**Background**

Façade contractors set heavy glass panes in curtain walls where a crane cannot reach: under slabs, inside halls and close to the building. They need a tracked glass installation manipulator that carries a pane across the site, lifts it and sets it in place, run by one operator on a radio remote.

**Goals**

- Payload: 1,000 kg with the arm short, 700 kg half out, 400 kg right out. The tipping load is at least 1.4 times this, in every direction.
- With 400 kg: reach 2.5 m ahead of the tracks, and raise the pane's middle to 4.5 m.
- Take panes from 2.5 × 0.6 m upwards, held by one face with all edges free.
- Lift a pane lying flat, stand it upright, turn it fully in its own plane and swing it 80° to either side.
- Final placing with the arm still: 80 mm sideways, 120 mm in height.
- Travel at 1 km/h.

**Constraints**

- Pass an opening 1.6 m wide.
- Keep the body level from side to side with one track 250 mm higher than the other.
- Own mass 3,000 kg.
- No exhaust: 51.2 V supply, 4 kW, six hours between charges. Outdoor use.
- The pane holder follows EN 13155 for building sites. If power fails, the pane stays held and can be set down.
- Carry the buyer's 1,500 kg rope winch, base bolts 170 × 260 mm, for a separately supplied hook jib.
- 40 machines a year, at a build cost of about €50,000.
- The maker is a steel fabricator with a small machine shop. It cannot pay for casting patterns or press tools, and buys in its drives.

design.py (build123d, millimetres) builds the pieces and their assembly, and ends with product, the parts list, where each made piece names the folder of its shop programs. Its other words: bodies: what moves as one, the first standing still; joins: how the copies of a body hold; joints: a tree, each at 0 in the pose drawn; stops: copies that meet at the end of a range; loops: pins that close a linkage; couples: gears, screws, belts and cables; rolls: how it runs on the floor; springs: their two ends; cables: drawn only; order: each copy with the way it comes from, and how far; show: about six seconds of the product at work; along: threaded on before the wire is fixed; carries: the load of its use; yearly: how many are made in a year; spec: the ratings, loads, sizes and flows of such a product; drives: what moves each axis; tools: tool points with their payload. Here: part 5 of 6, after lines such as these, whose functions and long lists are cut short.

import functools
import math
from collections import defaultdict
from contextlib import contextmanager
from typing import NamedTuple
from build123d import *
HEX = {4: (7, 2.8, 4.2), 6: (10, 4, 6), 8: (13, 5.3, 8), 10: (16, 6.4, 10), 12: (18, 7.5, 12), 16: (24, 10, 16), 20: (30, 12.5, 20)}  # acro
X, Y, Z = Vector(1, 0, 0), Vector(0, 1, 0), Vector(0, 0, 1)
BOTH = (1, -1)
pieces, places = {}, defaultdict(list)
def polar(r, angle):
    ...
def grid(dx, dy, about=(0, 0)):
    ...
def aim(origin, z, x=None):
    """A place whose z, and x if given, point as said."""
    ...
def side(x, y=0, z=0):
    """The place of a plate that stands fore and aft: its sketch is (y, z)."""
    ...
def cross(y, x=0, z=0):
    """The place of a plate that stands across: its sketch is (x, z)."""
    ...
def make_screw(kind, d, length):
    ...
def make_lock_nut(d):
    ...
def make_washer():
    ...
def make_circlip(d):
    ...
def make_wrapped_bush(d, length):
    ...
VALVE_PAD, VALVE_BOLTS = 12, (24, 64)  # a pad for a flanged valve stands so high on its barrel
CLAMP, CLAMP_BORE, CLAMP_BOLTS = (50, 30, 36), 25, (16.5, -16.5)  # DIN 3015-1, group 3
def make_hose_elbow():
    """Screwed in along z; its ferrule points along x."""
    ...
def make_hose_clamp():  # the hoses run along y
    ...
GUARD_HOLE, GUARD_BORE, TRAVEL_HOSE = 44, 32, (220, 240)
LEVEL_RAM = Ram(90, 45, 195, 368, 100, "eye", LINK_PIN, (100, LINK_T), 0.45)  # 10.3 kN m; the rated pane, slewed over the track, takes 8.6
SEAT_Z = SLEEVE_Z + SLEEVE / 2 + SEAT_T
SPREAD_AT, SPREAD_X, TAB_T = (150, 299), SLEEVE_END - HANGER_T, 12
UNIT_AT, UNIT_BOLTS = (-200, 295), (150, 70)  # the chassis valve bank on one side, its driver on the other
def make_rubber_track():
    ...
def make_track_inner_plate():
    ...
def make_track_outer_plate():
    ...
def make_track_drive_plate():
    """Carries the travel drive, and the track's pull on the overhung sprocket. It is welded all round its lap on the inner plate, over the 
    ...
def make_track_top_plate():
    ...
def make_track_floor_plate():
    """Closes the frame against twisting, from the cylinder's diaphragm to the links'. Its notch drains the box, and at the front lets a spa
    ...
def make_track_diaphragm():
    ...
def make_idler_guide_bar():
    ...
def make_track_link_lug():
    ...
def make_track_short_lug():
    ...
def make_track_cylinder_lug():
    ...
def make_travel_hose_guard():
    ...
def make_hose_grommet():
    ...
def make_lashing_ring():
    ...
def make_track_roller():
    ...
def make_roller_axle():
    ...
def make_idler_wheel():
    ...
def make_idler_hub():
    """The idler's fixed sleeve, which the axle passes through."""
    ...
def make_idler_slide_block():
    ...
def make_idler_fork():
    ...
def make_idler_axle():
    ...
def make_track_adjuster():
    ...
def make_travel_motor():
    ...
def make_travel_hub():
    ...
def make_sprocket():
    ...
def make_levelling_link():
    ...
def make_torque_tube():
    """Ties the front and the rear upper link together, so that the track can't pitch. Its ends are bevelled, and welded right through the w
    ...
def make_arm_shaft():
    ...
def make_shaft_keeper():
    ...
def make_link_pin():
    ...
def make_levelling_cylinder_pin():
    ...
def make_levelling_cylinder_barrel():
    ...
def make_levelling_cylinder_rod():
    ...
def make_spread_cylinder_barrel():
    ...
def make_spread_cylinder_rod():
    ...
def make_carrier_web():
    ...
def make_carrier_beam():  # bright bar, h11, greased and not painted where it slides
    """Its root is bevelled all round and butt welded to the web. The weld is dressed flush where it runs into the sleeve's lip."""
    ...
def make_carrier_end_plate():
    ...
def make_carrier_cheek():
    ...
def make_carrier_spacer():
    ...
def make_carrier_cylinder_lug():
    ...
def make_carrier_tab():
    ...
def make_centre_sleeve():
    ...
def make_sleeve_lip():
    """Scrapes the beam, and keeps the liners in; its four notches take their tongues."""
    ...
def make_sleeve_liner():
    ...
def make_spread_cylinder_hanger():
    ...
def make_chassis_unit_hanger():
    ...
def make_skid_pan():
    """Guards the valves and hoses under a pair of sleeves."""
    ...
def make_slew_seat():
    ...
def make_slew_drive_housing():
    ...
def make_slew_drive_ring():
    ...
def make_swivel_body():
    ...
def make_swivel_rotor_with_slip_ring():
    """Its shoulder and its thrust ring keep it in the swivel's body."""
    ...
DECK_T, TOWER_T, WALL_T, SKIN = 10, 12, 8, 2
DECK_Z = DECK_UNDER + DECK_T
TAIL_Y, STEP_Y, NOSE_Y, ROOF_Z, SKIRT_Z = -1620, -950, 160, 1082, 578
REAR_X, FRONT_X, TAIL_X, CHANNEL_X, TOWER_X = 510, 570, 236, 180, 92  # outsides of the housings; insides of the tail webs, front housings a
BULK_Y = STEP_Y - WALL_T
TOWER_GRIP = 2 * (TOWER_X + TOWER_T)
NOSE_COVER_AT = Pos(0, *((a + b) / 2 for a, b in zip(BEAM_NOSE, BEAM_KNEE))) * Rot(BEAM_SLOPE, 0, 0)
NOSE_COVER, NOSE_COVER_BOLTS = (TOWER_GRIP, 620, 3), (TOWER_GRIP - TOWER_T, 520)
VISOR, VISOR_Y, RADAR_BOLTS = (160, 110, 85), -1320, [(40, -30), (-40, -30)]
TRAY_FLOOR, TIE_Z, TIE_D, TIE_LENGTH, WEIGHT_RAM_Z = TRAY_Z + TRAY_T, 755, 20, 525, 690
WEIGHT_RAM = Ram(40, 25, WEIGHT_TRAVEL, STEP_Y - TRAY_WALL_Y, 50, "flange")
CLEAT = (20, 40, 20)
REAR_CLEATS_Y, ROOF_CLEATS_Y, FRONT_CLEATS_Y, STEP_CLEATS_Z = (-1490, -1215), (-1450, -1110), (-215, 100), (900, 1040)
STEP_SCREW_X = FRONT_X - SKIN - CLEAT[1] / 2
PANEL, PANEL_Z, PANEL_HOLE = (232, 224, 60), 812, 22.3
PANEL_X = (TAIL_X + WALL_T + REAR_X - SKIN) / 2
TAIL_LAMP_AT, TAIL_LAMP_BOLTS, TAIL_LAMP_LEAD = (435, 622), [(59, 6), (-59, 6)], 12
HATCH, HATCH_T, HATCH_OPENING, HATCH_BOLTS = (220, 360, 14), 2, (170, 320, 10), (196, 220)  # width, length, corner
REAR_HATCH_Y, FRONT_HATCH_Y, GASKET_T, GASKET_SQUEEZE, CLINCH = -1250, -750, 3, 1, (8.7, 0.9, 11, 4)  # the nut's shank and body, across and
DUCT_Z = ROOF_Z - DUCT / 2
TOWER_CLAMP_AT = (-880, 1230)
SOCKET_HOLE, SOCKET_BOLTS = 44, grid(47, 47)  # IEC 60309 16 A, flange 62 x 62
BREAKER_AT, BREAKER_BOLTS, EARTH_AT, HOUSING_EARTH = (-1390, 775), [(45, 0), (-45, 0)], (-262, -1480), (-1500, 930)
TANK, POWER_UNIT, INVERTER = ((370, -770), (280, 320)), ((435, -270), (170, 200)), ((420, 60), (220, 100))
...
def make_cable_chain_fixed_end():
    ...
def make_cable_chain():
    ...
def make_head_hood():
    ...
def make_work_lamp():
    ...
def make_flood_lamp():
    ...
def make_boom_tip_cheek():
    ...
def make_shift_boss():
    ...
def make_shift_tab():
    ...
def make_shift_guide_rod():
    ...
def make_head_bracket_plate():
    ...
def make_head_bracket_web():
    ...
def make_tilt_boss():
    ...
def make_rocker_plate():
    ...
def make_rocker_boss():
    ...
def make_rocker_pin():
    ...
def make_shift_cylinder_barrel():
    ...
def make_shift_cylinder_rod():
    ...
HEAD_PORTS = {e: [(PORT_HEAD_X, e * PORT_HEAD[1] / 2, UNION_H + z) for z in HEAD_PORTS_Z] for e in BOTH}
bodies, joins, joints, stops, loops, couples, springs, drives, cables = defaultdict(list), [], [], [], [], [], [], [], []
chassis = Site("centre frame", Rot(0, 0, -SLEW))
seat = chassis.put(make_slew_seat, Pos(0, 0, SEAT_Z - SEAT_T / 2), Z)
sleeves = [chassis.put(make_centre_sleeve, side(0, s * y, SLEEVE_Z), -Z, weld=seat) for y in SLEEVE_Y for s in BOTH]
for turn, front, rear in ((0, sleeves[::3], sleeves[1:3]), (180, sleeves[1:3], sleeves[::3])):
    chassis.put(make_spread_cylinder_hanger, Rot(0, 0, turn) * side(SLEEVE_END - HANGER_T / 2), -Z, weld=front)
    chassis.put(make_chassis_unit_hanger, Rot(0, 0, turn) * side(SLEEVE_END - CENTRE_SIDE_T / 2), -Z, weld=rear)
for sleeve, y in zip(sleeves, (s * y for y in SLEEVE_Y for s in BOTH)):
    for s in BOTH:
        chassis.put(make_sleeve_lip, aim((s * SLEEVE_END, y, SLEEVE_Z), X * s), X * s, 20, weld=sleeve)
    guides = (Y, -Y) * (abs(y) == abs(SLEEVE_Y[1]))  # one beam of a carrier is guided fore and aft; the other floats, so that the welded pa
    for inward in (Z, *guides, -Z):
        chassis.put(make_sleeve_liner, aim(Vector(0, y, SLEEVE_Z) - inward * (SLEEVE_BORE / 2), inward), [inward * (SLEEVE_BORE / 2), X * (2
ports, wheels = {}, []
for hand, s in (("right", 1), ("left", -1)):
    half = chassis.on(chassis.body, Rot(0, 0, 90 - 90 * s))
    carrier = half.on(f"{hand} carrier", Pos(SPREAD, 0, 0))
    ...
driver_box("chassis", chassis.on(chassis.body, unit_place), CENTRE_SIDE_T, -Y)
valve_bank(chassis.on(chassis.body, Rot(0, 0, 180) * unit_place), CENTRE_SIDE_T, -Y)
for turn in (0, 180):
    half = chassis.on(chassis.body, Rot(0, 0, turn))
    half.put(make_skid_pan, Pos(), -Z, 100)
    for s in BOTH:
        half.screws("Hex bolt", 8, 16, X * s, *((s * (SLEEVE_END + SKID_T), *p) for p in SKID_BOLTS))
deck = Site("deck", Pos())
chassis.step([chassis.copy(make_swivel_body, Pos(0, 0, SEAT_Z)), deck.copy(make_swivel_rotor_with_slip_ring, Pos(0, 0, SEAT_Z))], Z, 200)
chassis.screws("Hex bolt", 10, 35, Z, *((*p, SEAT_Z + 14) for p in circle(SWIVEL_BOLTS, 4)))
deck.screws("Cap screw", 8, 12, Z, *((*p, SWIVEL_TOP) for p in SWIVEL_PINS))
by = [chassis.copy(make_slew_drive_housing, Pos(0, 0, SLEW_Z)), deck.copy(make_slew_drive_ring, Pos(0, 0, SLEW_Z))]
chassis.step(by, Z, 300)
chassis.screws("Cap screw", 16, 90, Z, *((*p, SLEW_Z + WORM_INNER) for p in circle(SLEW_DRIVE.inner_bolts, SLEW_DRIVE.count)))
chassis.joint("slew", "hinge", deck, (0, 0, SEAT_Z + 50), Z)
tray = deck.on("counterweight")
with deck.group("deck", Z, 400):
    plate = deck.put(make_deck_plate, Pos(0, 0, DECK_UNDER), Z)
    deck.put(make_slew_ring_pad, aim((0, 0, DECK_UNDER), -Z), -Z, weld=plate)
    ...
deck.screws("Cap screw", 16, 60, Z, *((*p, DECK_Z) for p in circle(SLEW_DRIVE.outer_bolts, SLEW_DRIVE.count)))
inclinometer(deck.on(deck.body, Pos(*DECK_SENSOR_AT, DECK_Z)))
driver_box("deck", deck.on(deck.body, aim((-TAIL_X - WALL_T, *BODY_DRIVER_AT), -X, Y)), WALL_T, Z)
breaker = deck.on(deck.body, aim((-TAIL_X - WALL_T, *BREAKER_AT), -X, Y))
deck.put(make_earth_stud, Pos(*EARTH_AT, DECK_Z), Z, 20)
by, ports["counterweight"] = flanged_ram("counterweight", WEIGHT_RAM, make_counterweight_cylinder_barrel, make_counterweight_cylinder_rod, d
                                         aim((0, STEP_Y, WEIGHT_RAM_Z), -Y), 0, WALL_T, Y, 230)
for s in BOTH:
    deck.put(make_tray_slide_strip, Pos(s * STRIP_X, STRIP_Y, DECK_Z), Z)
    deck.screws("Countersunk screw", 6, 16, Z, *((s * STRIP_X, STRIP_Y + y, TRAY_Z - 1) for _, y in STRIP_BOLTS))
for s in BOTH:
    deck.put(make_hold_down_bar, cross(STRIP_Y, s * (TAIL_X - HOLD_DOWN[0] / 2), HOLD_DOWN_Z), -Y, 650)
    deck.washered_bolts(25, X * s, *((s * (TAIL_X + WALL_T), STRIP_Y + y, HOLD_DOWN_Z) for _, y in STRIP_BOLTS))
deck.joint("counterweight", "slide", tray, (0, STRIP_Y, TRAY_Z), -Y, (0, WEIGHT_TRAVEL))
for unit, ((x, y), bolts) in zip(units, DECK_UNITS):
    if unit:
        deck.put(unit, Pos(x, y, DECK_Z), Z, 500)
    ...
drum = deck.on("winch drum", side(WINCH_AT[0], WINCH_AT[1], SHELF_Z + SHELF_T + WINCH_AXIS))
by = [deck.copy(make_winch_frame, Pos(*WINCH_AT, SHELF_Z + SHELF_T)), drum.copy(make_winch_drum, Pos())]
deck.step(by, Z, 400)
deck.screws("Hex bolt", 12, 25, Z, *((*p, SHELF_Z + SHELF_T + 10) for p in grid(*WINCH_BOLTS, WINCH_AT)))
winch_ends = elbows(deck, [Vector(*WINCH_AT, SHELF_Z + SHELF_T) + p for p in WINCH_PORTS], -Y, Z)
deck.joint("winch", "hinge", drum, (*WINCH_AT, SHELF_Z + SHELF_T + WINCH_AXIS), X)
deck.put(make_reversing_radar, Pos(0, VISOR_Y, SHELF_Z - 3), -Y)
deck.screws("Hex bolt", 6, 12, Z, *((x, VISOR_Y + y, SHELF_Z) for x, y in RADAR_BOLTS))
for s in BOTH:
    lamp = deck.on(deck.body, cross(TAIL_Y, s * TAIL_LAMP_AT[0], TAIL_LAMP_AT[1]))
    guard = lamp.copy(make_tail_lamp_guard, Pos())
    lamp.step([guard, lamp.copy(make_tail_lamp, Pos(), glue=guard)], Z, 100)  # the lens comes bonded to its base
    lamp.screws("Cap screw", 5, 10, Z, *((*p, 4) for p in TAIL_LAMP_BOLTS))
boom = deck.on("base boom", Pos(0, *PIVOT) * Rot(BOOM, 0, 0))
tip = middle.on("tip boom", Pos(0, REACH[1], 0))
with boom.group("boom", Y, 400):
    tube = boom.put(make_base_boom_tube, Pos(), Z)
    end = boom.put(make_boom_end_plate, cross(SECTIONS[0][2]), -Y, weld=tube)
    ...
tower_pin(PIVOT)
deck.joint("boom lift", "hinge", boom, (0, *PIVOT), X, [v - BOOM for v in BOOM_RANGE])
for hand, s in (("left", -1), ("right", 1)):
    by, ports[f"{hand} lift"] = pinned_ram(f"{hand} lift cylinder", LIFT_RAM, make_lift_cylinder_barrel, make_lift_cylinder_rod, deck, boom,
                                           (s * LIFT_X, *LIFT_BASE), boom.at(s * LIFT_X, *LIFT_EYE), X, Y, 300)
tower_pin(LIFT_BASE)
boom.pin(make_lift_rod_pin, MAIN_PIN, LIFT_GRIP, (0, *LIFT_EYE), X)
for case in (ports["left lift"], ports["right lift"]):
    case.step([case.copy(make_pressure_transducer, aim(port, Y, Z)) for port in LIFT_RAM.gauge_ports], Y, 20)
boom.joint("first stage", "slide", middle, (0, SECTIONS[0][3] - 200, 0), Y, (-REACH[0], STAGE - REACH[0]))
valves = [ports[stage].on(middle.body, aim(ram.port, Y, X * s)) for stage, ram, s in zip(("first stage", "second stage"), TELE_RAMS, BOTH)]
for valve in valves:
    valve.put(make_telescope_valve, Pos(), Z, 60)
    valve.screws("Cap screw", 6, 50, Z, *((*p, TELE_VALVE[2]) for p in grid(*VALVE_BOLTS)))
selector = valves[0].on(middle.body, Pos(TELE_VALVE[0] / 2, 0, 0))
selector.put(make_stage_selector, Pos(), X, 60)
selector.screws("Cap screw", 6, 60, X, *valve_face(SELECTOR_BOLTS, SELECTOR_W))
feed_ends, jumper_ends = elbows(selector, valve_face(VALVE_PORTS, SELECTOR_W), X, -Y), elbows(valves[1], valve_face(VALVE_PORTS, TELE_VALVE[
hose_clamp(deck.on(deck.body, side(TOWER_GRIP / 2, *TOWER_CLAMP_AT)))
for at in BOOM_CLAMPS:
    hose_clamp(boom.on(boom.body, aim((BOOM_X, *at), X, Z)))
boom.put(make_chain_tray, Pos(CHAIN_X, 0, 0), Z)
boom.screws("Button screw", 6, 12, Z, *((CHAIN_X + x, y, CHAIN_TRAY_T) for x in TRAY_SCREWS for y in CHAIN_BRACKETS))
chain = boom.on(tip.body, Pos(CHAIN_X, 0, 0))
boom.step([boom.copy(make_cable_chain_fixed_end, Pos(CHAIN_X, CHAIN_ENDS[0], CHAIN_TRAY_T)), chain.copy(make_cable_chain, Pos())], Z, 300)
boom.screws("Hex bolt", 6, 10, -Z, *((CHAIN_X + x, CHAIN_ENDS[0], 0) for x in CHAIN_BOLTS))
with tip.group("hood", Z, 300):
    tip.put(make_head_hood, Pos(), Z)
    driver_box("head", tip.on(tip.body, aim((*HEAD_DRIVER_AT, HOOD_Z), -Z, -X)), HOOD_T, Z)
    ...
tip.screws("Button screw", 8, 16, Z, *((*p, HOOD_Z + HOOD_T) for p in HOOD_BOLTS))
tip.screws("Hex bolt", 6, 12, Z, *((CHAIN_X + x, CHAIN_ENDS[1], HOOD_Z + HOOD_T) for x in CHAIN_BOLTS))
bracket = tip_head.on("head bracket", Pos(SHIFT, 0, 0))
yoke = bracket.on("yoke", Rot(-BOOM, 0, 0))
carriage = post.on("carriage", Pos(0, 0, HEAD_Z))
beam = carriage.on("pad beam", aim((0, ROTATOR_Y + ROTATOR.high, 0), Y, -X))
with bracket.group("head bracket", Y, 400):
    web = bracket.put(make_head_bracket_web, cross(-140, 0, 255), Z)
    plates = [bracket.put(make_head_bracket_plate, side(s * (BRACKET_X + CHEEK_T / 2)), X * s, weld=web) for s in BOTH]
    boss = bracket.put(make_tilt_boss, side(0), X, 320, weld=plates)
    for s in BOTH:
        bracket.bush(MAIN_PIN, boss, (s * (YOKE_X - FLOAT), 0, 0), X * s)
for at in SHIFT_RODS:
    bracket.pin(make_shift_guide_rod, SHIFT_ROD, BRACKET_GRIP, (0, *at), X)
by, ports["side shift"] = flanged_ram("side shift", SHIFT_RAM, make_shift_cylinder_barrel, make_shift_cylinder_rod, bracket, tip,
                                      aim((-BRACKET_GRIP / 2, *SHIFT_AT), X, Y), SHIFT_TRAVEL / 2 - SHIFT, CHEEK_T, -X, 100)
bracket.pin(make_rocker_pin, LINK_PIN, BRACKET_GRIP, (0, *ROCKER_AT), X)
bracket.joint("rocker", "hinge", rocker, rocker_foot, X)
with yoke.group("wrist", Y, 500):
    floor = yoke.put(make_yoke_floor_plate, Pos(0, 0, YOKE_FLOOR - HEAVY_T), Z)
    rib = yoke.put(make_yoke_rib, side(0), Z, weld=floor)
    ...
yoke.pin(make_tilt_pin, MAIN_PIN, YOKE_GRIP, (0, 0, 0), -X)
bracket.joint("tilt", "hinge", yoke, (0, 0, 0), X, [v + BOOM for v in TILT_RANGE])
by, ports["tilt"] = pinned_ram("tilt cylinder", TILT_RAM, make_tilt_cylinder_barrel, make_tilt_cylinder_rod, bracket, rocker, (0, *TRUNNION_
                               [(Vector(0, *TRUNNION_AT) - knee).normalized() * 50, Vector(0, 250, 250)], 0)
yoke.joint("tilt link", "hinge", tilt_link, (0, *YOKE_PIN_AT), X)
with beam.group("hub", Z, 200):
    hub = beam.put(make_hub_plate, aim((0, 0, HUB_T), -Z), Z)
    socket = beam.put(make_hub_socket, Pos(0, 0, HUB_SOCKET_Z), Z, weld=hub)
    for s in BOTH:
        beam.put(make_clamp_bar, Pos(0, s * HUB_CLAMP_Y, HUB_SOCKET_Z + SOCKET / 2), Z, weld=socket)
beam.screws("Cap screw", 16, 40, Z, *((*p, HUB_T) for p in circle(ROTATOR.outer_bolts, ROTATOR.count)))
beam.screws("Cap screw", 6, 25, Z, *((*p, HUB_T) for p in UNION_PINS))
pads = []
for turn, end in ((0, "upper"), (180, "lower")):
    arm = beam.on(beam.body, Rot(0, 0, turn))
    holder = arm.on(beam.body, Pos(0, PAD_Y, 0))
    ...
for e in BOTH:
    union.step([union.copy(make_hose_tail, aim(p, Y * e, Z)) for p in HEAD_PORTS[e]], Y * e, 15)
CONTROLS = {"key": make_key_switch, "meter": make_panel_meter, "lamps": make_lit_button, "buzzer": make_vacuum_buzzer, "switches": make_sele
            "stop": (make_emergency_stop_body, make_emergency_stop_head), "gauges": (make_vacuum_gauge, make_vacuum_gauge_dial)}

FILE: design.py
def clinch_nuts(hatch, top):
    hatch.step([hatch.copy(make_clinch_nut, aim((*p, -SKIN), -Z), press=top) for p in grid(*HATCH_BOLTS)], -Z, 10)


def hatch_cover(name, hatch):
    under = GASKET_T - GASKET_SQUEEZE
    with hatch.group(f"{name} hatch", Z, 50):
        cover = hatch.put(make_hatch_cover, Pos(0, 0, under), Z)
        hatch.put(make_hatch_gasket, Pos(0, 0, -GASKET_SQUEEZE), -Z, glue=cover)
    hatch.screws("Button screw", 6, 12, Z, *((*p, under + HATCH_T) for p in grid(*HATCH_BOLTS)), lock="nylon patch")


for hand, s, rear_wall, front_wall, pan, controls, mains, mains_at in (
        ("left", -1, make_left_rear_wall, make_left_front_wall, make_left_control_panel, LEFT_CONTROLS, make_mains_inlet, INLET_AT),
        ("right", 1, make_right_rear_wall, make_right_front_wall, make_right_control_panel, RIGHT_CONTROLS, make_mains_outlet, OUTLET_AT)):
    ports[f"{hand} panel"] = panel = deck.on(deck.body, cross(TAIL_Y + SKIN + PANEL[2], s * PANEL_X, PANEL_Z))
    rear_at, front_at = Pos(s * PANEL_X, 0, 0), Pos(s * (FRONT_X + CHANNEL_X) / 2, 0, 0)
    hatches = {"rear": deck.on(deck.body, rear_at * REAR_HATCH), "front": deck.on(deck.body, front_at * FRONT_HATCH)}
    with deck.group(f"{hand} rear housing", X * s, 400):
        top = deck.put(make_rear_housing_top, rear_at, Z)
        clinch_nuts(hatches["rear"], top)
        panel.put(pan, Pos(), -Z, weld=top)
        wall = deck.put(rear_wall, aim((s * (REAR_X - SKIN), 0, 0), X * s, Y * s), X * s, weld=top)
        earth = deck.on(deck.body, aim((s * (REAR_X - SKIN), *HOUSING_EARTH), X * -s, Z))
        earth.put(make_cover_cleat, Pos(), Z, weld=wall)
        earth.put(make_earth_stud, Pos(0, 0, CLEAT[2]), Z, 20)
        socket = panel.on(deck.body, Pos(mains_at))
        socket.put(mains, Pos(), Z, 120)
        socket.screws("Cap screw", 4, 16, Z, *((*p, 6) for p in SOCKET_BOLTS))
        socket.nuts(4, -Z, *((*p, -SKIN) for p in SOCKET_BOLTS))
        for kind, spots in controls.items():
            for at in spots if isinstance(spots, list) else [spots]:
                body, *more = CONTROLS[kind] if isinstance(CONTROLS[kind], tuple) else [CONTROLS[kind]]
                body = panel.copy(body, Pos(at))
                panel.step([body, *(panel.copy(part, Pos(at), glue=[body] * (kind == "gauges")) for part in more)], Z, 120)  # a gauge comes with its dial fixed in
                panel.put(make_panel_nut, aim((*at, -SKIN), -Z), -Z, 60)
    deck.screws("Button screw", 8, 16, X * s, *((s * REAR_X, y, DECK_Z + CLEAT[0] / 2) for y in REAR_CLEATS_Y))
    deck.screws("Button screw", 8, 16, Z, *((s * (TAIL_X + WALL_T + CLEAT[0] / 2), y, ROOF_Z) for y in ROOF_CLEATS_Y))
    with deck.group(f"{hand} front housing", [Z * 350, Y * 10, X * (s * 450)]):
        top = deck.put(make_front_housing_top, front_at, Z)
        clinch_nuts(hatches["front"], top)
        wall = deck.put(front_wall, aim((s * (FRONT_X - SKIN), 0, 0), X * s, Y * s), X * s, weld=top)
        for z in STEP_CLEATS_Z:
            deck.put(make_cover_cleat, aim((s * STEP_SCREW_X, STEP_Y, z), Y, Z), -Y, weld=wall)
        deck.put(make_front_inner_wall, side(s * (CHANNEL_X + SKIN / 2)), X * -s, weld=top)
    deck.screws("Button screw", 8, 20, -Y, *((s * STEP_SCREW_X, BULK_Y, z) for z in STEP_CLEATS_Z))
    deck.screws("Button screw", 8, 16, X * s, *((s * FRONT_X, y, DECK_Z + CLEAT[0] / 2) for y in FRONT_CLEATS_Y))
    for end, hatch in hatches.items():
        hatch_cover(f"{hand} {end}", hatch)
nose = deck.on(deck.body, NOSE_COVER_AT)
nose.put(make_nose_cover, Pos(), Z)
nose.screws("Button screw", 6, 16, Z, *((*p, NOSE_COVER[2]) for p in grid(*NOSE_COVER_BOLTS)))


RUBBER, RED, BLUE, ORANGE, EARTH, DUSTY = "black rubber", "red plastic", "blue plastic", "orange plastic", "#8cb422 plastic", "#45423c rubber"
HOSE, TWIN, PAIRED, MOTOR_CABLE, VACUUM, POWER, LOOM, LEAD = 16, 13, 12, 18, 12, 12, 10, 5  # outside diameters
PAIR_BEND = 65


def laid(bend, runs):
    """Each run is a site and the corners of the way in it. Between two runs the cable hangs free."""
    through = []
    for site, *corners in runs:
        points = [Vector(p) for p in corners]
        ways = [(b - a).normalized() for a, b in zip(points, points[1:])]
        spots = [(points[0], ways[0])]
        for p, u, v in zip(points[1:], ways, ways[1:]):
            back = bend * math.tan(math.radians(u.get_angle(v) / 2))
            spots += [(p - u * back, u), (p + v * back, v)]
        through += [[site.body, site.at(p), site.way(w)] for p, w in (*spots, (points[-1], ways[-1]))]
    return through


def cable(d, finish, *runs):
    cables.append({"d": d, "finish": finish, "through": laid(3.6 * d, runs)})


def hose_pair(finish, beside, *runs, tails=((), (), ())):
    """An actuator's two hoses, which start side by side along beside, with its encoder's lead strapped in the groove between them.
    Tails are the runs by which they part at the far end; a fourth is a second lead's."""
    through, across, frames = laid(PAIR_BEND, runs), Vector(runs[0][0].way(beside)), []
    ways = [Vector(way) for *_, way in through]
    for u, v in zip(ways[:1] + ways, ways):
        across = (across - (u + v) * (across.dot(v) / (1 + u.dot(v)))).normalized()
        frames.append((across * (PAIRED / 2), v.cross(across) * (PAIRED / 2)))
    for (d, i, j), tail in zip(((PAIRED, 1, 0), (PAIRED, -1, 0), (LEAD, 0, 1), (LEAD, 0, -1)), tails):
        strand = [[body, [round(c, 3) for c in Vector(at) + a * i + b * j], way] for (body, at, way), (a, b) in zip(through, frames)]
        cables.append({"d": d, "finish": finish, "through": strand + laid(3.6 * d, tail)})


def into(name, ram, *points):
    """The last run, into a cylinder's valve block."""
    return ports[name], *(ram.port + Vector(p) for p in points or [(0, 30, 0), (0, 0, 0)])


def duct(start, end, lane):
    """Across the cable duct, in one of its lanes."""
    return [(x, BULK_Y - 30 - 15 * (lane % 4), DUCT_Z - 26 + 18 * (lane // 4)) for x in (start, end)]


def ahead(corner, y):
    return corner[0], y, corner[2]


def up(x, y, z, to):
    return (x, y, z), (x, y, to)


# 51.2 V, the mains and its earth
TERMINAL_Z, STUD_Z, FUSE_Z, CONVERTER_Z, FUSE_BOX_Z, RECEIVER_Z, INVERTER_Z, CHARGER_Z, SWITCH_Z, LIMITER_Z = (DECK_Z + h for h in (264, 87, 52, 60, 60, 55, 65, 85, 365, 48))
cable(POWER, RED, (deck, *up(-422, -860, TERMINAL_Z, 1010), (-422, -1120, 1010), *up(-349, -1160, 760, FUSE_Z)))
cable(POWER, RED, (deck, *up(-407, -1175, STUD_Z, 860), *(lane := duct(-385, 455, 3)), ahead(lane[1], -560), *up(479, 30, 790, INVERTER_Z)))
cable(POWER, RUBBER, (deck, *up(-322, -860, TERMINAL_Z, 1011), *(lane := duct(-322, 435, 2)), ahead(lane[1], -560), *up(456, 30, 790, INVERTER_Z)))
cable(MOTOR_CABLE, ORANGE, (deck, *up(375, 70, INVERTER_Z, 792), (415, -30, 792), (415, POWER_UNIT[0][1] + 180, 792)))
cable(POWER, RED, (deck, *up(-349, -1220, FUSE_Z, 740), *up(-435, -1078, 740, FUSE_BOX_Z)))
cable(8, RED, (deck, *up(-450, -150, CHARGER_Z, 900), (-400, -700, 1025), *up(-400, -1078, 1025, FUSE_BOX_Z)))
cable(8, RUBBER, (deck, *up(-400, -150, CHARGER_Z, 900), (-322, -700, 876), (-322, -847, 876)))
inlet, outlet = ports["left panel"].at(*INLET_AT, -42), ports["right panel"].at(*OUTLET_AT, -42)
BREAKER_LOW, BREAKER_TOP, EARTH_X = BREAKER_AT[1] - 40, BREAKER_AT[1] + 40, REAR_X - SKIN - CLEAT[2] - 3 - HEX[8][1]
cable(LOOM, RUBBER, (deck, inlet, ahead(inlet, -1435), (-304, -1435, inlet[2])))
cable(LOOM, RUBBER, (deck, *up(-285, -1410, BREAKER_TOP, 1030), (-455, -1300, 1030), (-455, -560, 1030), *up(-500, -100, 850, CHARGER_Z)))
cable(LOOM, RUBBER, (deck, *up(-285, -1380, BREAKER_TOP, 1047), *duct(-285, 300, 11), (300, -1450, 1047), ahead(outlet, -1450), outlet))
cable(LEAD, EARTH, (deck, *up(EARTH_AT[0], -1430, BREAKER_LOW, DECK_Z + 3), (EARTH_AT[0], EARTH_AT[1] + 8, DECK_Z + 3)))
cable(LEAD, EARTH, (deck, *up(-290, -1438, BREAKER_TOP, 900), (-420, *HOUSING_EARTH), (-EARTH_X, *HOUSING_EARTH)))
cable(LEAD, EARTH, (deck, (outlet[0] + 9, *outlet[1:]), (outlet[0] + 9, -1485, outlet[2]), (420, *HOUSING_EARTH), (EARTH_X, *HOUSING_EARTH)))

# 24 V, CAN and the stop circuit on the deck
cable(8, RED, (deck, *up(-455, -1078, FUSE_BOX_Z, 720), (-478, -1160, 720), (-478, -1400, 720), *up(-446, -1470, 720, CONVERTER_Z)))
cable(8, RUBBER, (deck, (-309, -860, 876), *up(-270, -860, 876, 1020), (-312, -900, 1020), (-312, -1080, 1020), (-322, -1250, 1000), *up(-322, -1465, 830, CONVERTER_Z)))
cable(HOSE, RUBBER, (deck, *up(-350, -1465, CONVERTER_Z, 790), (-360, -1250, 790), *up(-372, -1076, 790, FUSE_BOX_Z)))
cable(8, RUBBER, (deck, *up(-445, -1020, FUSE_BOX_Z, 760), *up(-432, -1310, 760, RECEIVER_Z)))
cable(LEAD, RUBBER, (deck, *up(-405, -1305, RECEIVER_Z, 725), *up(-407, -1262, 725, DECK_Z + 30), (-407, -1220, DECK_Z + 30)))
cable(LOOM, RUBBER, (deck, *up(-325, -1060, FUSE_BOX_Z, 780), (-274, -1075, 882), (-274, -1180, 882)))
cable(POWER, RUBBER, (deck, (-274, -1180, 918), (-274, -1085, 918), (-350, -1020, 950), *(lane := duct(-330, 320, 6)), ahead(lane[1], -640), *up(283, -512, 860, DECK_Z + 105)))
cable(LEAD, RUBBER, (deck, *up(-340, -1305, RECEIVER_Z, 800), *(lane := duct(-310, 400, 7)), ahead(lane[1], -560), *up(420, 20, 800, INVERTER_Z)))
cable(LEAD, RUBBER, (deck, *up(-372, -1305, RECEIVER_Z, 820), (-372, -1040, 1045), *up(-372, -820, 1045, DECK_Z + 246)))
(SET_X, FRONT_SET_Y), (_, REAR_SET_Y) = ((x - 30, y) for (x, y), _ in VACUUM_SETS)
cable(8, RUBBER, (deck, *up(-385, -1010, FUSE_BOX_Z, 900), *(lane := duct(-360, SET_X, 10)), *up(SET_X, FRONT_SET_Y - 10, lane[1][2], SWITCH_Z)))
cable(8, RUBBER, (deck, *up(-420, -1000, FUSE_BOX_Z, 1045), (-420, -900, 1045), (-350, -620, 1000), *up(-320, -140, 880, DECK_Z + STANDBY_H)))
cable(8, RUBBER, (deck, *up(-280, -140, DECK_Z + STANDBY_H, 880), (-300, -620, 1000), (-300, -880, 1045), *(lane := duct(-300, SET_X - 14, 14)), *up(SET_X - 14, REAR_SET_Y - 10, lane[1][2], SWITCH_Z)))
cable(LEAD, RUBBER, (deck, (SET_X - 10, REAR_SET_Y + 20, SWITCH_Z - 30), (SET_X - 10, FRONT_SET_Y - 20, SWITCH_Z - 30)))  # joins the two vacuum switches, which work the buzzer
for hand, controls in (("left", LEFT_CONTROLS), ("right", RIGHT_CONTROLS)):
    spots = [at for ats in controls.values() for at in (ats if isinstance(ats, list) else [ats])]
    for k, at in enumerate(spots):
        x, y, z = back = ports[f"{hand} panel"].at(*at, -42)
        end = up(-435 + 12 * k, -1395, 700, RECEIVER_Z) if hand == "left" else [(330 + 9 * k, -1430, SWITCH_Z - 15), (330 + 9 * k, -1360, SWITCH_Z - 15)]
        if at == RIGHT_CONTROLS["gauges"][1]:  # the second gauge's tube goes to the front set
            end = [(x, y, SWITCH_Z - 15) for x, y in ((430, -1430), (430, -1170), (352, -1160), (352, -1110))]
        cable(LEAD, RUBBER, (deck, back, (x, y + 35, z), *end))
for s, end in ((-1, up(-440, -1370, 730, RECEIVER_Z)), (1, [(344, -1460, SWITCH_Z - 6), (344, -1360, SWITCH_Z - 6)])):
    x, z = s * TAIL_LAMP_AT[0], TAIL_LAMP_AT[1] + TAIL_LAMP_LEAD
    cable(LEAD, RUBBER, (deck, (x, TAIL_Y, z), *up(x, -1585, z, 690), (x, -1480, 690), (x, -1465, 730), *end))
cable(LEAD, RUBBER, (deck, (0, VISOR_Y, 1275), (0, -1003, 1275), *duct(0, -400, 9), *up(-400, -1040, 800, FUSE_BOX_Z)))
for d, lane, end in ((LOOM, 4, [(0, -560, 790), (0, -200, 745), (0, -80, 685), (0, -26, 685)]), (LEAD, 5, [(60, -620, 800), (60, -620, 632), (23, -620, 632)])):
    lane = duct(-355, -130, lane)
    cable(d, RUBBER, (deck, *up(-355, -1000 - d, FUSE_BOX_Z, 850), *lane, ahead(lane[1], -900), (-135, -790, 880), (-40, -750, 860), *end))

# The load limiter's supply, bus and stop contacts, and its four transducers
cable(8, RUBBER, (deck, *up(-310, -1020, FUSE_BOX_Z, 900), *duct(-300, 345, 13), (345, -900, 1042), (345, -640, 1040), *up(300, -200, 900, LIMITER_Z)))
for k, (hand, port) in enumerate((hand, port) for hand in ("left", "right") for port in LIFT_RAM.gauge_ports):
    x, y = (-70, -24, 70, 24)[k], -404 + 6 * k
    cable(LEAD, RUBBER, (deck, *up(235 + 10 * k, -230, LIMITER_Z, 700), (194, -300, 694 - 6 * k), (194, y, 694 - 6 * k), (150, y, 686), (x, y, 686), (x, -290, 930), (x, -290, 1050)),
          (ports[f"{hand} lift"], port + Y * (TRANSDUCER_H + 20), port + Y * TRANSDUCER_H))

# Oil on the deck: tank, pump, valve bank, and from there through the tower
BANK_SIDE, BANK_TOP = DECK_BANK_AT[0] - 48, DECK_Z + 55
SUCTION_X, PUMP_Y = TANK[0][0] + TANK_OUTLET[0], POWER_UNIT[0][1] - PUMP_END
cable(28, RUBBER, (deck, (SUCTION_X, TANK[0][1] + TANK_SIZE[1] / 2 - TANK_T + TANK_BOSS[1] + HOSE_END, SUCTION_Z), (SUCTION_X, PUMP_Y - 30, SUCTION_Z)))
cable(HOSE, RUBBER, (deck, (393, PUMP_Y + 30, 690), (350, PUMP_Y + 30, 655), (303, PUMP_Y + 30, 655)))
HAND_PUMP_X, HAND_PUMP_Y = TANK[0][0] + HAND_PUMP_AT[0] - HAND_PUMP_D / 2 - 5, TANK[0][1] + HAND_PUMP_AT[1]
cable(PAIRED, RUBBER, (deck, (HAND_PUMP_X, HAND_PUMP_Y, 920), (380, HAND_PUMP_Y, 920), *up(360, -590, 920, 700), (360, -505, 636), (303, -505, 636)))
cable(HOSE, RUBBER, (deck, *up(255, -500, BANK_TOP, 930), (285, -640, 930), (292, -706, 930)))


def section(k, row, x):
    """From a port on the deck valve bank's side, across to x."""
    return [(at, DECK_BANK_AT[1] + 24 * k, DECK_Z + 28 + 20 * row) for at in (BANK_SIDE, x)]


def to_swivel(k, x):
    return deck, *section(k, 1, x), (x, -300, 712), (x, -130, 648), (x, -math.sqrt(40**2 - x**2), 648)


cable(HOSE, RUBBER, to_swivel(1, -26))
cable(HOSE, RUBBER, to_swivel(0, -8))
hose_pair(RUBBER, Y, to_swivel(2, 14))
hose_pair(RUBBER, Y, (deck, *section(-3, 1, 60), (45, -600, 830), *up(0, -755, 830, WEIGHT_RAM_Z + WEIGHT_RAM.port.Y)))
for hand, k, x in (("left", -1, -46), ("right", -2, 46)):
    hose_pair(RUBBER, Y, (deck, *section(k, 1, x), (x, DECK_BANK_AT[1] + 24 * k, 790), (x, -330, 930), (x, -330, 1060)), into(f"{hand} lift", LIFT_RAM))
for k, x, end in zip((-1, -2), (-155, -135), winch_ends):  # they rise ahead of the motor, and arch over it
    cable(TWIN, DUSTY, (deck, *section(k, 0, x), (x, -860, 1130), (x - 40, -1040, 1220), *up(x - 55, -1108, 1330, 1635), (end.X, end.Y, 1635), end))

# Below the swivel
SWIVEL_LOW, BANK_LOW, BANK_X, BELLY_Z = SEAT_Z - 95, UNIT_AT[1] - 48, (-191, -218), 180
for x, s in zip(BANK_X, BOTH):  # the hose ends stand 26 or more apart, and 16 clear of the levelling cylinders' eyes with the tracks in
    cable(HOSE, RUBBER, (chassis, *up(16 * s, -4, SWIVEL_LOW, 215), *up(x, 124, BELLY_Z - 2, BANK_LOW)))
hose_pair(RUBBER, Z, (chassis, (-305, 327, 538), (-305, 410, 538), (-200, 410, 538), (0, 362, 538), (0, 362, 232), (0, 26, 232), (0, 26, 300)),
          tails=[[(chassis, *up(x, y, SWIVEL_LOW - 40, SWIVEL_LOW))] for x, y in ((13, 24), (-13, 24), (0, 37))])
cable(LOOM, RUBBER, (chassis, *up(0, -30, SWIVEL_LOW, 220), (60, -340, 220), (202, -340, 277), (202, -270, 277)))
cable(LOOM, RUBBER, (chassis, (202, -270, 313), (202, -340, 313), (110, -340, 313), (140, -110, 215), (-20, 100, 205), (-88, 156, 225), (-88, 156, 323), (-127, 156, 323)))

for hand, s, x in (("right", 1, BANK_X[0]), ("left", -1, BANK_X[1])):
    across = [(-30, 270, BELLY_Z), (74, 270, 238), (74, SPREAD_AT[0] + 18, 238)] if s > 0 else [(-38, 150, BELLY_Z), (-38, 20, BELLY_Z), (-74, -75, 238), (-74, 18 - SPREAD_AT[0], 238)]
    hose_pair(RUBBER, Y, (chassis, *up(x, 265, BANK_LOW, BELLY_Z), *across))
    bow = [(-110, 305, BELLY_Z), (60, 305, BELLY_Z), (60, 130, BELLY_Z)] if s > 0 else [(-10, 210, BELLY_Z), (-10, 110, 200)]  # lies in the skid pan, and pays out as the track spreads
    hose_pair(RUBBER, X, (chassis, *up(x, 220, BANK_LOW, BELLY_Z), *bow), into(f"{hand} track lift", LEVEL_RAM, (0, -12, -110), (0, -16, -54)))
    hose_pair(DUSTY, X, (chassis, *up(x, 170, BANK_LOW, BELLY_Z), (s * 14, 95, BELLY_Z), (s * 14, -100, 195), (s * 14, -490, 235), (s * 110, -480, 235)), (ports[f"{hand} travel"], *((-s * TRAVEL_HOSE[0], y, TRAVEL_HOSE[1]) for y in (-600, -741))))

# Up the boom. The telescope's two hoses, the selector's lead and the encoders' are clamped to the tower, pass the foot pin, and are clamped three times to the boom.
# From the last clamp, beside the middle of the valve's travel, they stand in a free loop 1250 long, which rolls out like the chain's; the full stroke takes 1020. The loop is drawn still
TOWER_LANE, BOOM_LANE = TOWER_GRIP / 2 + CLAMP[2] / 2, BOOM_X + CLAMP[2] / 2
(FOOT_CLAMP_Y, LOW_LANE), _, (LOOP_CLAMP_Y, HIGH_LANE) = BOOM_CLAMPS
COIL_END, SOCKET_Z = Vector(SELECTOR_W / 2, TELE_VALVE[1] / 2 + SELECTOR_COIL[1], TELE_VALVE[2] / 2), -VALVE_PAD / 2  # each encoder's socket is in the front of its cylinder's pad
hose_pair(DUSTY, Y, (deck, *section(3, 0, 135), (135, DECK_BANK_AT[1] + 72, 860), (TOWER_LANE, TOWER_CLAMP_AT[0], 1000), (TOWER_LANE, TOWER_CLAMP_AT[0], 1300), (142, -900, 1420)),
          (boom, (142, 70, -30), (BOOM_LANE, FOOT_CLAMP_Y - 60, LOW_LANE), (BOOM_LANE, LOOP_CLAMP_Y + 90, LOW_LANE), (BOOM_LANE, LOOP_CLAMP_Y + 90, HIGH_LANE), (BOOM_LANE, 330, HIGH_LANE),
           (175, 170, 70), (270, 190, 140), (300, 350, 220), (285, 420, 235)),
          tails=[[(selector, end - Y * 10, end)] for end in feed_ends] +
                [[(selector, (98, -50, 10), (98, 130, 10), (COIL_END.X, 130, COIL_END.Z), COIL_END)],
                 [(valves[0], (116, -50, 28), (116, 160, 28), (0, 160, SOCKET_Z), (0, TELE_VALVE[1] / 2, SOCKET_Z))]])
for (_, z), end in zip(VALVE_PORTS, jumper_ends):
    x, rear = SELECTOR_W - 15, -TELE_VALVE[1] / 2 - 20
    cable(PAIRED, DUSTY, (selector, (x, rear, z), (x, rear - 60, z), (-60, rear - 60, z), (-60, 0, z)), (valves[1], end - Y * 40, end))
cable(LEAD, RUBBER, (valves[0], (-10, TELE_VALVE[1] / 2, SOCKET_Z), (-10, 120, SOCKET_Z), (-20, 200, SOCKET_Z)), (valves[1], (70, 40, SOCKET_Z), (70, 90, SOCKET_Z), (0, 90, SOCKET_Z), (0, TELE_VALVE[1] / 2, SOCKET_Z)))
cable(LEAD, RUBBER, (deck, *up(-372, -1000, FUSE_BOX_Z, 900), *(lane := duct(-340, -132, 8)), ahead(lane[1], -880), (-122, -880, 1260)),
      (boom, (-125, 60, -100), (-102, 200, -105), *up(-102, BOOM_SENSOR_AT[0], -105, BOOM_SENSOR_AT[1] - 22)))


def through_chain(x, *feed):
    """From the deck, under the tray to the chain's fixed end, and round inside the chain."""
    low, high, bend = CHAIN_LOW, CHAIN_HIGH, CHAIN_BEND
    turn = [(x, bend - dy, low + CHAIN_R - dz) for dz, dy in (polar(CHAIN_R + 2, a) for a in range(10, 180, 20))]
    return ((deck, *feed), (boom, (CHAIN_X + x, -10, FEED_Z), (CHAIN_X + x, 1230, FEED_Z), (CHAIN_X + x, 1230, low), (CHAIN_X + x, CHAIN_ENDS[0], low)),
            (chain, (x, bend + 60, low), *turn, (x, bend + 60, high), (x, CHAIN_TOP_END - 20, high)))


def drip_loop(x, lane):
    """Out of the duct and up to the boom's foot, with the slack that its lift takes."""
    return *lane, ahead(lane[1], -760), (x, -760, 1170), (x, -915, 1170), (x, -915, 1270)


for x, k, rise in ((-42, 0, -160), (-22, 2, -138)):
    cable(HOSE, DUSTY, *through_chain(x, *section(k, 0, rise), (rise, -880, 1090), (rise - 20, -915, 1230)), (tip, (CHAIN_X + x, 1580, CHAIN_HIGH), (CHAIN_X + x, 1640, CHAIN_HIGH), (CHAIN_X + x, 1670, 210)))
cable(LOOM, RUBBER, *through_chain(44, *up(-325, -1005, FUSE_BOX_Z, 900), *drip_loop(-126, duct(-330, -146, 0))), (tip, (CHAIN_X + 44, 1575, 260), (CHAIN_X + 44, 1623, 257), (56, 1623, 257)))

# At the boom's tip
cable(LOOM, RUBBER, (tip, (56, 1587, 257), (-110, 1587, 257), (-115, 1610, 163), (-149, 1612, 163)))
for (x, y), end in zip(LAMP_LEADS, (1777, 1777, 1790)):
    cable(LEAD, RUBBER, (tip, (56, 1623, 257), (-5, 1623, 250), (-5, 1680, 245), *([(-5, y, 245)] * (abs(x) > 20)), (x, y, 245), (x, y, 352), (x, end - 4, 352)))
hose_pair(RUBBER, Z, (tip, (-238, 1665, 160), (-312, 1665, 160), (-312, 1740, 165)), into("side shift", SHIFT_RAM))
hose_pair(RUBBER, Z, (tip, (-238, 1665, 190), (-320, 1665, 190), (-320, 1880, 240)), (bracket, (-200, 100, 830), (-150, 160, 810)), into("tilt", TILT_RAM))


def to_wrist(k):
    """In one bundle, looped forward beside the head bracket and down through the eye under the tilt pin."""
    x, out = -187 - 27 * (k % 2), 26 * (k // 2)
    return (bracket, (x, 120, 600 + out), (x, 330 + out, 430 + out), (x, 330 + out, 330), (x, 150 + out, 120)), (yoke, (x, 24 + out, -20), (x, 28 + out, -170))


def from_bank(k):
    z = 50 + 27 * k
    return tip, (-238, 1665, z), (-310, 1665, z), (-310, 1790, z)


def up_yoke(x, y):
    """In a loop under the yoke, which side turn and fine lift draw on, and up through its floor."""
    return yoke, (x - 50, y - 110, -350), (x, y, -350), (x, y, -60)


hose_pair(RUBBER, Z, from_bank(0), *to_wrist(0), (yoke, (-150, 100, -290), (-20, 195, -300), (-20, POST_Y - 155, -300)))
hose_pair(RUBBER, Z, from_bank(1), *to_wrist(1), up_yoke(-100, 222), (carriage, (-140, -60, -10), (-150, 136, -16), (-18, 136, -16)))
hose_pair(RUBBER, Z, from_bank(2), *to_wrist(2), up_yoke(-104, 256), (carriage, (-135, -60, 40), (-165, 140, 60), (-165, 160, 265), (-165, NECK + 29, 265)))
cable(LEAD, RUBBER, from_bank(3), *to_wrist(3), up_yoke(-70, 222), (yoke, (-70, 222, 300), (-40, 222, 360), (0, 262, 360), (0, YOKE_SENSOR_AT[1] - 22, 360)))

# The two vacuum circuits, through the rotary union: one to the inner chamber of both pads, one to the outer
for ((x, y), _), finish, k, port in zip(VACUUM_SETS, (RUBBER, BLUE), (0, 1), PAD_PORTS):
    z, x_chain = 9 - 18 * k, CHAIN_X + 2 + 20 * k
    cable(VACUUM, RUBBER, *through_chain(x_chain - CHAIN_X, (x - 30, y + 20, SWITCH_Z - 12), (x - 30, y + 50, SWITCH_Z - 8), *drip_loop(-160 + 16 * k, duct(300 + 16 * k, -161, 1 + 4 * k))),
          (tip, (x_chain, 1590, 255), (x_chain, 1670, 245), (x_chain, 1750, 245), (x_chain - 20, 1830, 215)), *to_wrist(4 + k), up_yoke(-76, 246 + 16 * k),
          (carriage, (-128, -60, 20 + z), (-140, 178, z), (1 - UNION_D / 2, 178, z)))
    for e, pad in zip(BOTH, pads):
        x, tail = 66 + 14 * k, Vector(HEAD_PORTS[e][k]) + Y * (e * HOSE_TAIL)
        over = [(x, 300, 100 + 14 * k), (-x, 450, 100 + 14 * k), (-x, 560, 70)] * (e > 0)  # each hose runs along its arm, and loops round the arm's end
        cable(VACUUM, finish, (union, tail, tail + Y * (e * 10)), (beam, (x, e * 150, 60 + 8 * k), (x, e * 200, 70), *over, (-e * x, e * (PAD_Y + 120), 70)),
              (pad, (-x - 10, 170, 70), (-x - 60 - 20 * k, 260, 70), (-x, 340 + 30 * k, 70), (0, port[1] + 50, 70), *up(*port, 70, PAD_Z - 42)))


if __name__ == "__main__":
    assembly = Compound(children=[
        *[at * make_slew_seat() for at in places["Slew seat"]],  # Slew seat
        *[at * make_centre_sleeve() for at in places["Centre sleeve"]],  # Centre sleeve
        *[at * make_spread_cylinder_hanger() for at in places["Spread cylinder hanger"]],  # Spread cylinder hanger
        *[at * make_chassis_unit_hanger() for at in places["Chassis unit hanger"]],  # Chassis unit hanger
        *[at * make_sleeve_lip() for at in places["Sleeve lip"]],  # Sleeve lip
        *[at * make_sleeve_liner() for at in places["Sleeve liner"]],  # Sleeve liner
        *[at * make_spread_cylinder_barrel() for at in places["Spread cylinder barrel"]],  # Spread cylinder barrel
        *[at * make_spread_cylinder_rod() for at in places["Spread cylinder rod"]],  # Spread cylinder rod
        *[at * make_screw("Hex bolt", 10, 40) for at in places["Hex bolt M10x40, thread lock"]],  # Hex bolt M10x40, thread lock
        *[at * make_carrier_web() for at in places["Carrier web"]],  # Carrier web
        *[at * make_carrier_beam() for at in places["Carrier beam"]],  # Carrier beam
        *[at * make_carrier_cylinder_lug() for at in places["Carrier cylinder lug"]],  # Carrier cylinder lug
        *[at * make_carrier_end_plate() for at in places["Carrier end plate"]],  # Carrier end plate
        *[at * make_carrier_spacer() for at in places["Carrier spacer"]],  # Carrier spacer
        *[at * make_carrier_cheek() for at in places["Carrier cheek"]],  # Carrier cheek
        *[at * make_carrier_tab() for at in places["Carrier tab"]],  # Carrier tab
        *[at * make_levelling_cylinder_barrel() for at in places["Levelling cylinder barrel"]],  # Levelling cylinder barrel
        *[at * make_levelling_cylinder_rod() for at in places["Levelling cylinder rod"]],  # Levelling cylinder rod
        *[at * make_levelling_cylinder_pin() for at in places["Levelling cylinder pin"]],  # Levelling cylinder pin
        *[at * make_circlip(40) for at in places["Circlip 40"]],  # Circlip 40
        *[at * make_torque_tube() for at in places["Torque tube"]],  # Torque tube
        *[at * make_levelling_link() for at in places["Levelling link"]],  # Levelling link
        *[at * make_wrapped_bush(40, 40) for at in places["Wrapped bush 40x40"]],  # Wrapped bush 40x40
        *[at * make_link_pin() for at in places["Link pin"]],  # Link pin
        *[at * make_screw("Hex bolt", 16, 55) for at in places["Hex bolt M16x55, thread lock"]],  # Hex bolt M16x55, thread lock
        *[at * make_track_inner_plate() for at in places["Track inner plate"]],  # Track inner plate
        *[at * make_track_top_plate() for at in places["Track top plate"]],  # Track top plate
        *[at * make_track_diaphragm() for at in places["Track diaphragm"]],  # Track diaphragm
        *[at * make_track_floor_plate() for at in places["Track floor plate"]],  # Track floor plate
        *[at * make_track_outer_plate() for at in places["Track outer plate"]],  # Track outer plate
        *[at * make_idler_guide_bar() for at in places["Idler guide bar"]],  # Idler guide bar
        *[at * make_track_link_lug() for at in places["Track link lug"]],  # Track link lug
        *[at * make_track_short_lug() for at in places["Track short lug"]],  # Track short lug
        *[at * make_track_cylinder_lug() for at in places["Track cylinder lug"]],  # Track cylinder lug
        *[at * make_track_drive_plate() for at in places["Track drive plate"]],  # Track drive plate
        *[at * make_travel_hose_guard() for at in places["Travel hose guard"]],  # Travel hose guard
        *[at * make_lashing_ring() for at in places["Lashing ring"]],  # Lashing ring
        *[at * make_hose_grommet() for at in places["Hose grommet"]],  # Hose grommet
        *[at * make_idler_fork() for at in places["Idler fork"]],  # Idler fork
        *[at * make_idler_slide_block() for at in places["Idler slide block"]],  # Idler slide block
        *[at * make_track_adjuster() for at in places["Track adjuster"]],  # Track adjuster
        *[at * make_screw("Hex bolt", 12, 25) for at in places["Hex bolt M12x25, thread lock"]],  # Hex bolt M12x25, thread lock
        *[at * make_screw("Hex bolt", 12, 30) for at in places["Hex bolt M12x30, thread lock"]],  # Hex bolt M12x30, thread lock
        *[at * make_idler_wheel() for at in places["Idler wheel"]],  # Idler wheel
        *[at * make_idler_hub() for at in places["Idler hub"]],  # Idler hub
        *[at * make_idler_axle() for at in places["Idler axle"]],  # Idler axle
        *[at * make_circlip(30) for at in places["Circlip 30"]],  # Circlip 30
        *[at * make_roller_axle() for at in places["Roller axle"]],  # Roller axle
        *[at * make_track_roller() for at in places["Track roller"]],  # Track roller
        *[at * make_screw("Hex bolt", 16, 35) for at in places["Hex bolt M16x35, thread lock"]],  # Hex bolt M16x35, thread lock
        *[at * make_travel_motor() for at in places["Travel motor"]],  # Travel motor
        *[at * make_travel_hub() for at in places["Travel hub"]],  # Travel hub
        *[at * make_screw("Hex bolt", 12, 45) for at in places["Hex bolt M12x45, thread lock"]],  # Hex bolt M12x45, thread lock
        *[at * make_sprocket() for at in places["Sprocket"]],  # Sprocket
        *[at * make_screw("Cap screw", 10, 45) for at in places["Cap screw M10x45, thread lock"]],  # Cap screw M10x45, thread lock
        *[at * make_rubber_track() for at in places["Rubber track"]],  # Rubber track
        *[at * make_arm_shaft() for at in places["Arm shaft"]],  # Arm shaft
        *[at * make_shaft_keeper() for at in places["Shaft keeper"]],  # Shaft keeper
        *[at * make_driver_box() for at in places["Driver box"]],  # Driver box
        *[at * make_valve_driver_board() for at in places["Valve driver board"]],  # Valve driver board
        *[at * make_screw("Cap screw", 3, 8) for at in places["Cap screw M3x8"]],  # Cap screw M3x8
        *[at * make_driver_box_lid() for at in places["Driver box lid"]],  # Driver box lid
        *[at * make_screw("Cap screw", 4, 12) for at in places["Cap screw M4x12"]],  # Cap screw M4x12
        *[at * make_screw("Hex bolt", 6, 20) for at in places["Hex bolt M6x20, thread lock"]],  # Hex bolt M6x20, thread lock
        *[at * make_valve_bank() for at in places["Valve bank"]],  # Valve bank
        *[at * make_screw("Hex bolt", 6, 25) for at in places["Hex bolt M6x25, thread lock"]],  # Hex bolt M6x25, thread lock
        *[at * make_skid_pan() for at in places["Skid pan"]],  # Skid pan
        *[at * make_screw("Hex bolt", 8, 16) for at in places["Hex bolt M8x16, thread lock"]],  # Hex bolt M8x16, thread lock
        *[at * make_swivel_body() for at in places["Swivel body"]],  # Swivel body
        *[at * make_swivel_rotor_with_slip_ring() for at in places["Swivel rotor with slip ring"]],  # Swivel rotor with slip ring
        *[at * make_screw("Hex bolt", 10, 35) for at in places["Hex bolt M10x35, thread lock"]],  # Hex bolt M10x35, thread lock
        *[at * make_screw("Cap screw", 8, 12) for at in places["Cap screw M8x12, thread lock"]],  # Cap screw M8x12, thread lock
        *[at * make_slew_drive_housing() for at in places["Slew drive housing"]],  # Slew drive housing
        *[at * make_slew_drive_ring() for at in places["Slew drive ring"]],  # Slew drive ring
        *[at * make_screw("Cap screw", 16, 90) for at in places["Cap screw M16x90, thread lock"]],  # Cap screw M16x90, thread lock
        *[at * make_deck_plate() for at in places["Deck plate"]],  # Deck plate
        *[at * make_slew_ring_pad() for at in places["Slew ring pad"]],  # Slew ring pad
        *[at * make_bulkhead() for at in places["Bulkhead"]],  # Bulkhead
        *[at * make_tower_plate() for at in places["Tower plate"]],  # Tower plate
        *[at * make_tower_doubler() for at in places["Tower doubler"]],  # Tower doubler
        *[at * make_cross_web() for at in places["Cross web"]],  # Cross web
        *[at * make_bumper() for at in places["Bumper"]],  # Bumper
        *[at * make_winch_shelf() for at in places["Winch shelf"]],  # Winch shelf
        *[at * make_radar_visor() for at in places["Radar visor"]],  # Radar visor
        *[at * make_shelf_gusset() for at in places["Shelf gusset"]],  # Shelf gusset
        *[at * make_tail_web() for at in places["Tail web"]],  # Tail web
        *[at * make_cover_cleat() for at in places["Cover cleat"]],  # Cover cleat

        *[at * make_cable_duct() for at in places["Cable duct"]],  # Cable duct
        *[at * make_side_way_grommet() for at in places["Side way grommet"]],  # Side way grommet
        *[at * make_boom_way_grommet() for at in places["Boom way grommet"]],  # Boom way grommet
        *[at * make_lead_grommet() for at in places["Lead grommet"]],  # Lead grommet
        *[at * make_screw("Cap screw", 16, 60) for at in places["Cap screw M16x60, thread lock"]],  # Cap screw M16x60, thread lock
        *[at * make_inclinometer() for at in places["Inclinometer"]],  # Inclinometer
        *[at * make_screw("Cap screw", 6, 12) for at in places["Cap screw M6x12, thread lock"]],  # Cap screw M6x12, thread lock
        *[at * make_screw("Hex bolt", 6, 16) for at in places["Hex bolt M6x16, thread lock"]],  # Hex bolt M6x16, thread lock
        *[at * make_mains_breaker() for at in places["Mains breaker"]],  # Mains breaker
        *[at * make_screw("Hex bolt", 6, 16) for at in places["Hex bolt M6x16, nylon patch"]],  # Hex bolt M6x16, nylon patch
        *[at * make_earth_stud() for at in places["Earth stud"]],  # Earth stud
        *[at * make_counterweight_cylinder_barrel() for at in places["Counterweight cylinder barrel"]],  # Counterweight cylinder barrel
        *[at * make_counterweight_cylinder_rod() for at in places["Counterweight cylinder rod"]],  # Counterweight cylinder rod
        *[at * make_screw("Hex bolt", 10, 25) for at in places["Hex bolt M10x25, thread lock"]],  # Hex bolt M10x25, thread lock
        *[at * make_tray_slide_strip() for at in places["Tray slide strip"]],  # Tray slide strip
        *[at * make_screw("Countersunk screw", 6, 16) for at in places["Countersunk screw M6x16, thread lock"]],  # Countersunk screw M6x16, thread lock
        *[at * make_counterweight_tray() for at in places["Counterweight tray"]],  # Counterweight tray
        *[at * make_tray_wall() for at in places["Tray wall"]],  # Tray wall
        *[at * make_tray_lip() for at in places["Tray lip"]],  # Tray lip
        *[at * make_hold_down_bar() for at in places["Hold down bar"]],  # Hold down bar
        *[at * make_washer() for at in places["Washer"]],  # Washer
        *[at * make_screw("Hex bolt", 8, 25) for at in places["Hex bolt M8x25, thread lock"]],  # Hex bolt M8x25, thread lock
        *[at * make_screw("Countersunk screw", 12, 40) for at in places["Countersunk screw M12x40, thread lock"]],  # Countersunk screw M12x40, thread lock
        *[at * make_counterweight_plate() for at in places["Counterweight plate"]],  # Counterweight plate
        *[at * make_tie_rod() for at in places["Tie rod"]],  # Tie rod
        *[at * make_counterweight_washer() for at in places["Counterweight washer"]],  # Counterweight washer
        *[at * make_lock_nut(20) for at in places["Lock nut M20"]],  # Lock nut M20
        *[at * make_battery() for at in places["Battery"]],  # Battery
        *[at * make_screw("Cap screw", 8, 16) for at in places["Cap screw M8x16, thread lock"]],  # Cap screw M8x16, thread lock
        *[at * make_charger() for at in places["Charger"]],  # Charger
        *[at * make_standby_supply() for at in places["Standby supply"]],  # Standby supply
        *[at * make_oil_tank_trough() for at in places["Oil tank trough"]],  # Oil tank trough
        *[at * make_oil_tank_front_end() for at in places["Oil tank front end"]],  # Oil tank front end
        *[at * make_oil_tank_rear_end() for at in places["Oil tank rear end"]],  # Oil tank rear end
        *[at * make_oil_tank_outlet() for at in places["Oil tank outlet"]],  # Oil tank outlet
        *[at * make_oil_tank_lid() for at in places["Oil tank lid"]],  # Oil tank lid
        *[at * make_oil_tank_foot() for at in places["Oil tank foot"]],  # Oil tank foot
        *[at * make_return_filter() for at in places["Return filter"]],  # Return filter
        *[at * make_hand_pump() for at in places["Hand pump"]],  # Hand pump
        *[at * make_filler_breather() for at in places["Filler breather"]],  # Filler breather
        *[at * make_suction_hose_end() for at in places["Suction hose end"]],  # Suction hose end
        *[at * make_drain_plug() for at in places["Drain plug"]],  # Drain plug
        *[at * make_power_unit() for at in places["Power unit"]],  # Power unit
        *[at * make_inverter() for at in places["Inverter"]],  # Inverter
        *[at * make_converter() for at in places["Converter"]],  # Converter
        *[at * make_main_contactor() for at in places["Main contactor"]],  # Main contactor
        *[at * make_radio_receiver() for at in places["Radio receiver"]],  # Radio receiver
        *[at * make_fuse_box() for at in places["Fuse box"]],  # Fuse box
        *[at * make_load_limiter() for at in places["Load limiter"]],  # Load limiter
        *[at * make_vacuum_set() for at in places["Vacuum set"]],  # Vacuum set
        *[at * make_winch_frame() for at in places["Winch frame"]],  # Winch frame
        *[at * make_winch_drum() for at in places["Winch drum"]],  # Winch drum
        *[at * make_hose_elbow() for at in places["Hose elbow"]],  # Hose elbow
        *[at * make_reversing_radar() for at in places["Reversing radar"]],  # Reversing radar
        *[at * make_screw("Hex bolt", 6, 12) for at in places["Hex bolt M6x12, thread lock"]],  # Hex bolt M6x12, thread lock
        *[at * make_tail_lamp_guard() for at in places["Tail lamp guard"]],  # Tail lamp guard
        *[at * make_tail_lamp() for at in places["Tail lamp"]],  # Tail lamp
        *[at * make_screw("Cap screw", 5, 10) for at in places["Cap screw M5x10, thread lock"]],  # Cap screw M5x10, thread lock
        *[at * make_base_boom_tube() for at in places["Base boom tube"]],  # Base boom tube
        *[at * make_boom_end_plate() for at in places["Boom end plate"]],  # Boom end plate
        *[at * make_boom_foot_ear() for at in places["Boom foot ear"]],  # Boom foot ear
        *[at * make_boom_foot_boss() for at in places["Boom foot boss"]],  # Boom foot boss
        *[at * make_boom_mouth_band() for at in places["Boom mouth band"]],  # Boom mouth band
        *[at * make_lift_cheek() for at in places["Lift cheek"]],  # Lift cheek
        *[at * make_anchor_ear() for at in places["Anchor ear"]],  # Anchor ear
        *[at * make_anchor_web() for at in places["Anchor web"]],  # Anchor web
        *[at * make_chain_tray_bracket() for at in places["Chain tray bracket"]],  # Chain tray bracket
        *[at * make_wrapped_bush(50, 40) for at in places["Wrapped bush 50x40"]],  # Wrapped bush 50x40
        *[at * make_middle_boom_tube() for at in places["Middle boom tube"]],  # Middle boom tube
        *[at * make_middle_collar() for at in places["Middle collar"]],  # Middle collar
        *[at * make_collar_ear() for at in places["Collar ear"]],  # Collar ear
        *[at * make_tail_pad_stop() for at in places["Tail pad stop"]],  # Tail pad stop
        *[at * make_wear_pad_shim() for at in places["Wear pad shim"]],  # Wear pad shim
        *[at * make_tail_wear_pad() for at in places["Tail wear pad"]],  # Tail wear pad
        *[at * make_screw("Countersunk screw", 8, 16) for at in places["Countersunk screw M8x16, thread lock"]],  # Countersunk screw M8x16, thread lock
        *[at * make_second_stage_cylinder_barrel() for at in places["Second stage cylinder barrel"]],  # Second stage cylinder barrel
        *[at * make_second_stage_cylinder_rod() for at in places["Second stage cylinder rod"]],  # Second stage cylinder rod
        *[at * make_tip_boom_tube() for at in places["Tip boom tube"]],  # Tip boom tube
        *[at * make_boom_head_plate() for at in places["Boom head plate"]],  # Boom head plate
        *[at * make_boom_tip_cheek() for at in places["Boom tip cheek"]],  # Boom tip cheek
        *[at * make_shift_tab() for at in places["Shift tab"]],  # Shift tab
        *[at * make_shift_boss() for at in places["Shift boss"]],  # Shift boss
        *[at * make_wrapped_bush(60, 40) for at in places["Wrapped bush 60x40"]],  # Wrapped bush 60x40
        *[at * make_mouth_pad_keeper() for at in places["Mouth pad keeper"]],  # Mouth pad keeper
        *[at * make_mouth_wear_pad() for at in places["Mouth wear pad"]],  # Mouth wear pad
        *[at * make_first_stage_cylinder_barrel() for at in places["First stage cylinder barrel"]],  # First stage cylinder barrel
        *[at * make_first_stage_cylinder_rod() for at in places["First stage cylinder rod"]],  # First stage cylinder rod
        *[at * make_telescope_pin() for at in places["Telescope pin"]],  # Telescope pin
        *[at * make_tower_pin() for at in places["Tower pin"]],  # Tower pin
        *[at * make_circlip(50) for at in places["Circlip 50"]],  # Circlip 50
        *[at * make_lift_cylinder_barrel() for at in places["Lift cylinder barrel"]],  # Lift cylinder barrel
        *[at * make_lift_cylinder_rod() for at in places["Lift cylinder rod"]],  # Lift cylinder rod
        *[at * make_lift_rod_pin() for at in places["Lift rod pin"]],  # Lift rod pin
        *[at * make_pressure_transducer() for at in places["Pressure transducer"]],  # Pressure transducer
        *[at * make_telescope_valve() for at in places["Telescope valve"]],  # Telescope valve
        *[at * make_screw("Cap screw", 6, 50) for at in places["Cap screw M6x50, thread lock"]],  # Cap screw M6x50, thread lock
        *[at * make_stage_selector() for at in places["Stage selector"]],  # Stage selector
        *[at * make_screw("Cap screw", 6, 60) for at in places["Cap screw M6x60, thread lock"]],  # Cap screw M6x60, thread lock
        *[at * make_hose_clamp() for at in places["Hose clamp"]],  # Hose clamp
        *[at * make_screw("Cap screw", 6, 45) for at in places["Cap screw M6x45, nylon patch"]],  # Cap screw M6x45, nylon patch
        *[at * make_screw("Hex bolt", 6, 35) for at in places["Hex bolt M6x35, thread lock"]],  # Hex bolt M6x35, thread lock
        *[at * make_chain_tray() for at in places["Chain tray"]],  # Chain tray
        *[at * make_screw("Button screw", 6, 12) for at in places["Button screw M6x12, thread lock"]],  # Button screw M6x12, thread lock
        *[at * make_cable_chain_fixed_end() for at in places["Cable chain fixed end"]],  # Cable chain fixed end
        *[at * make_cable_chain() for at in places["Cable chain"]],  # Cable chain
        *[at * make_screw("Hex bolt", 6, 10) for at in places["Hex bolt M6x10, thread lock"]],  # Hex bolt M6x10, thread lock
        *[at * make_head_hood() for at in places["Head hood"]],  # Head hood
        *[at * make_work_lamp() for at in places["Work lamp"]],  # Work lamp
        *[at * make_flood_lamp() for at in places["Flood lamp"]],  # Flood lamp
        *[at * make_screw("Button screw", 8, 16) for at in places["Button screw M8x16, thread lock"]],  # Button screw M8x16, thread lock
        *[at * make_head_bracket_web() for at in places["Head bracket web"]],  # Head bracket web
        *[at * make_head_bracket_plate() for at in places["Head bracket plate"]],  # Head bracket plate
        *[at * make_tilt_boss() for at in places["Tilt boss"]],  # Tilt boss
        *[at * make_shift_guide_rod() for at in places["Shift guide rod"]],  # Shift guide rod
        *[at * make_circlip(60) for at in places["Circlip 60"]],  # Circlip 60
        *[at * make_shift_cylinder_barrel() for at in places["Shift cylinder barrel"]],  # Shift cylinder barrel
        *[at * make_shift_cylinder_rod() for at in places["Shift cylinder rod"]],  # Shift cylinder rod
        *[at * make_screw("Cap screw", 10, 35) for at in places["Cap screw M10x35, thread lock"]],  # Cap screw M10x35, thread lock
        *[at * make_screw("Hex bolt", 16, 40) for at in places["Hex bolt M16x40, thread lock"]],  # Hex bolt M16x40, thread lock
        *[at * make_rocker_boss() for at in places["Rocker boss"]],  # Rocker boss
        *[at * make_rocker_plate() for at in places["Rocker plate"]],  # Rocker plate
        *[at * make_rocker_pin() for at in places["Rocker pin"]],  # Rocker pin
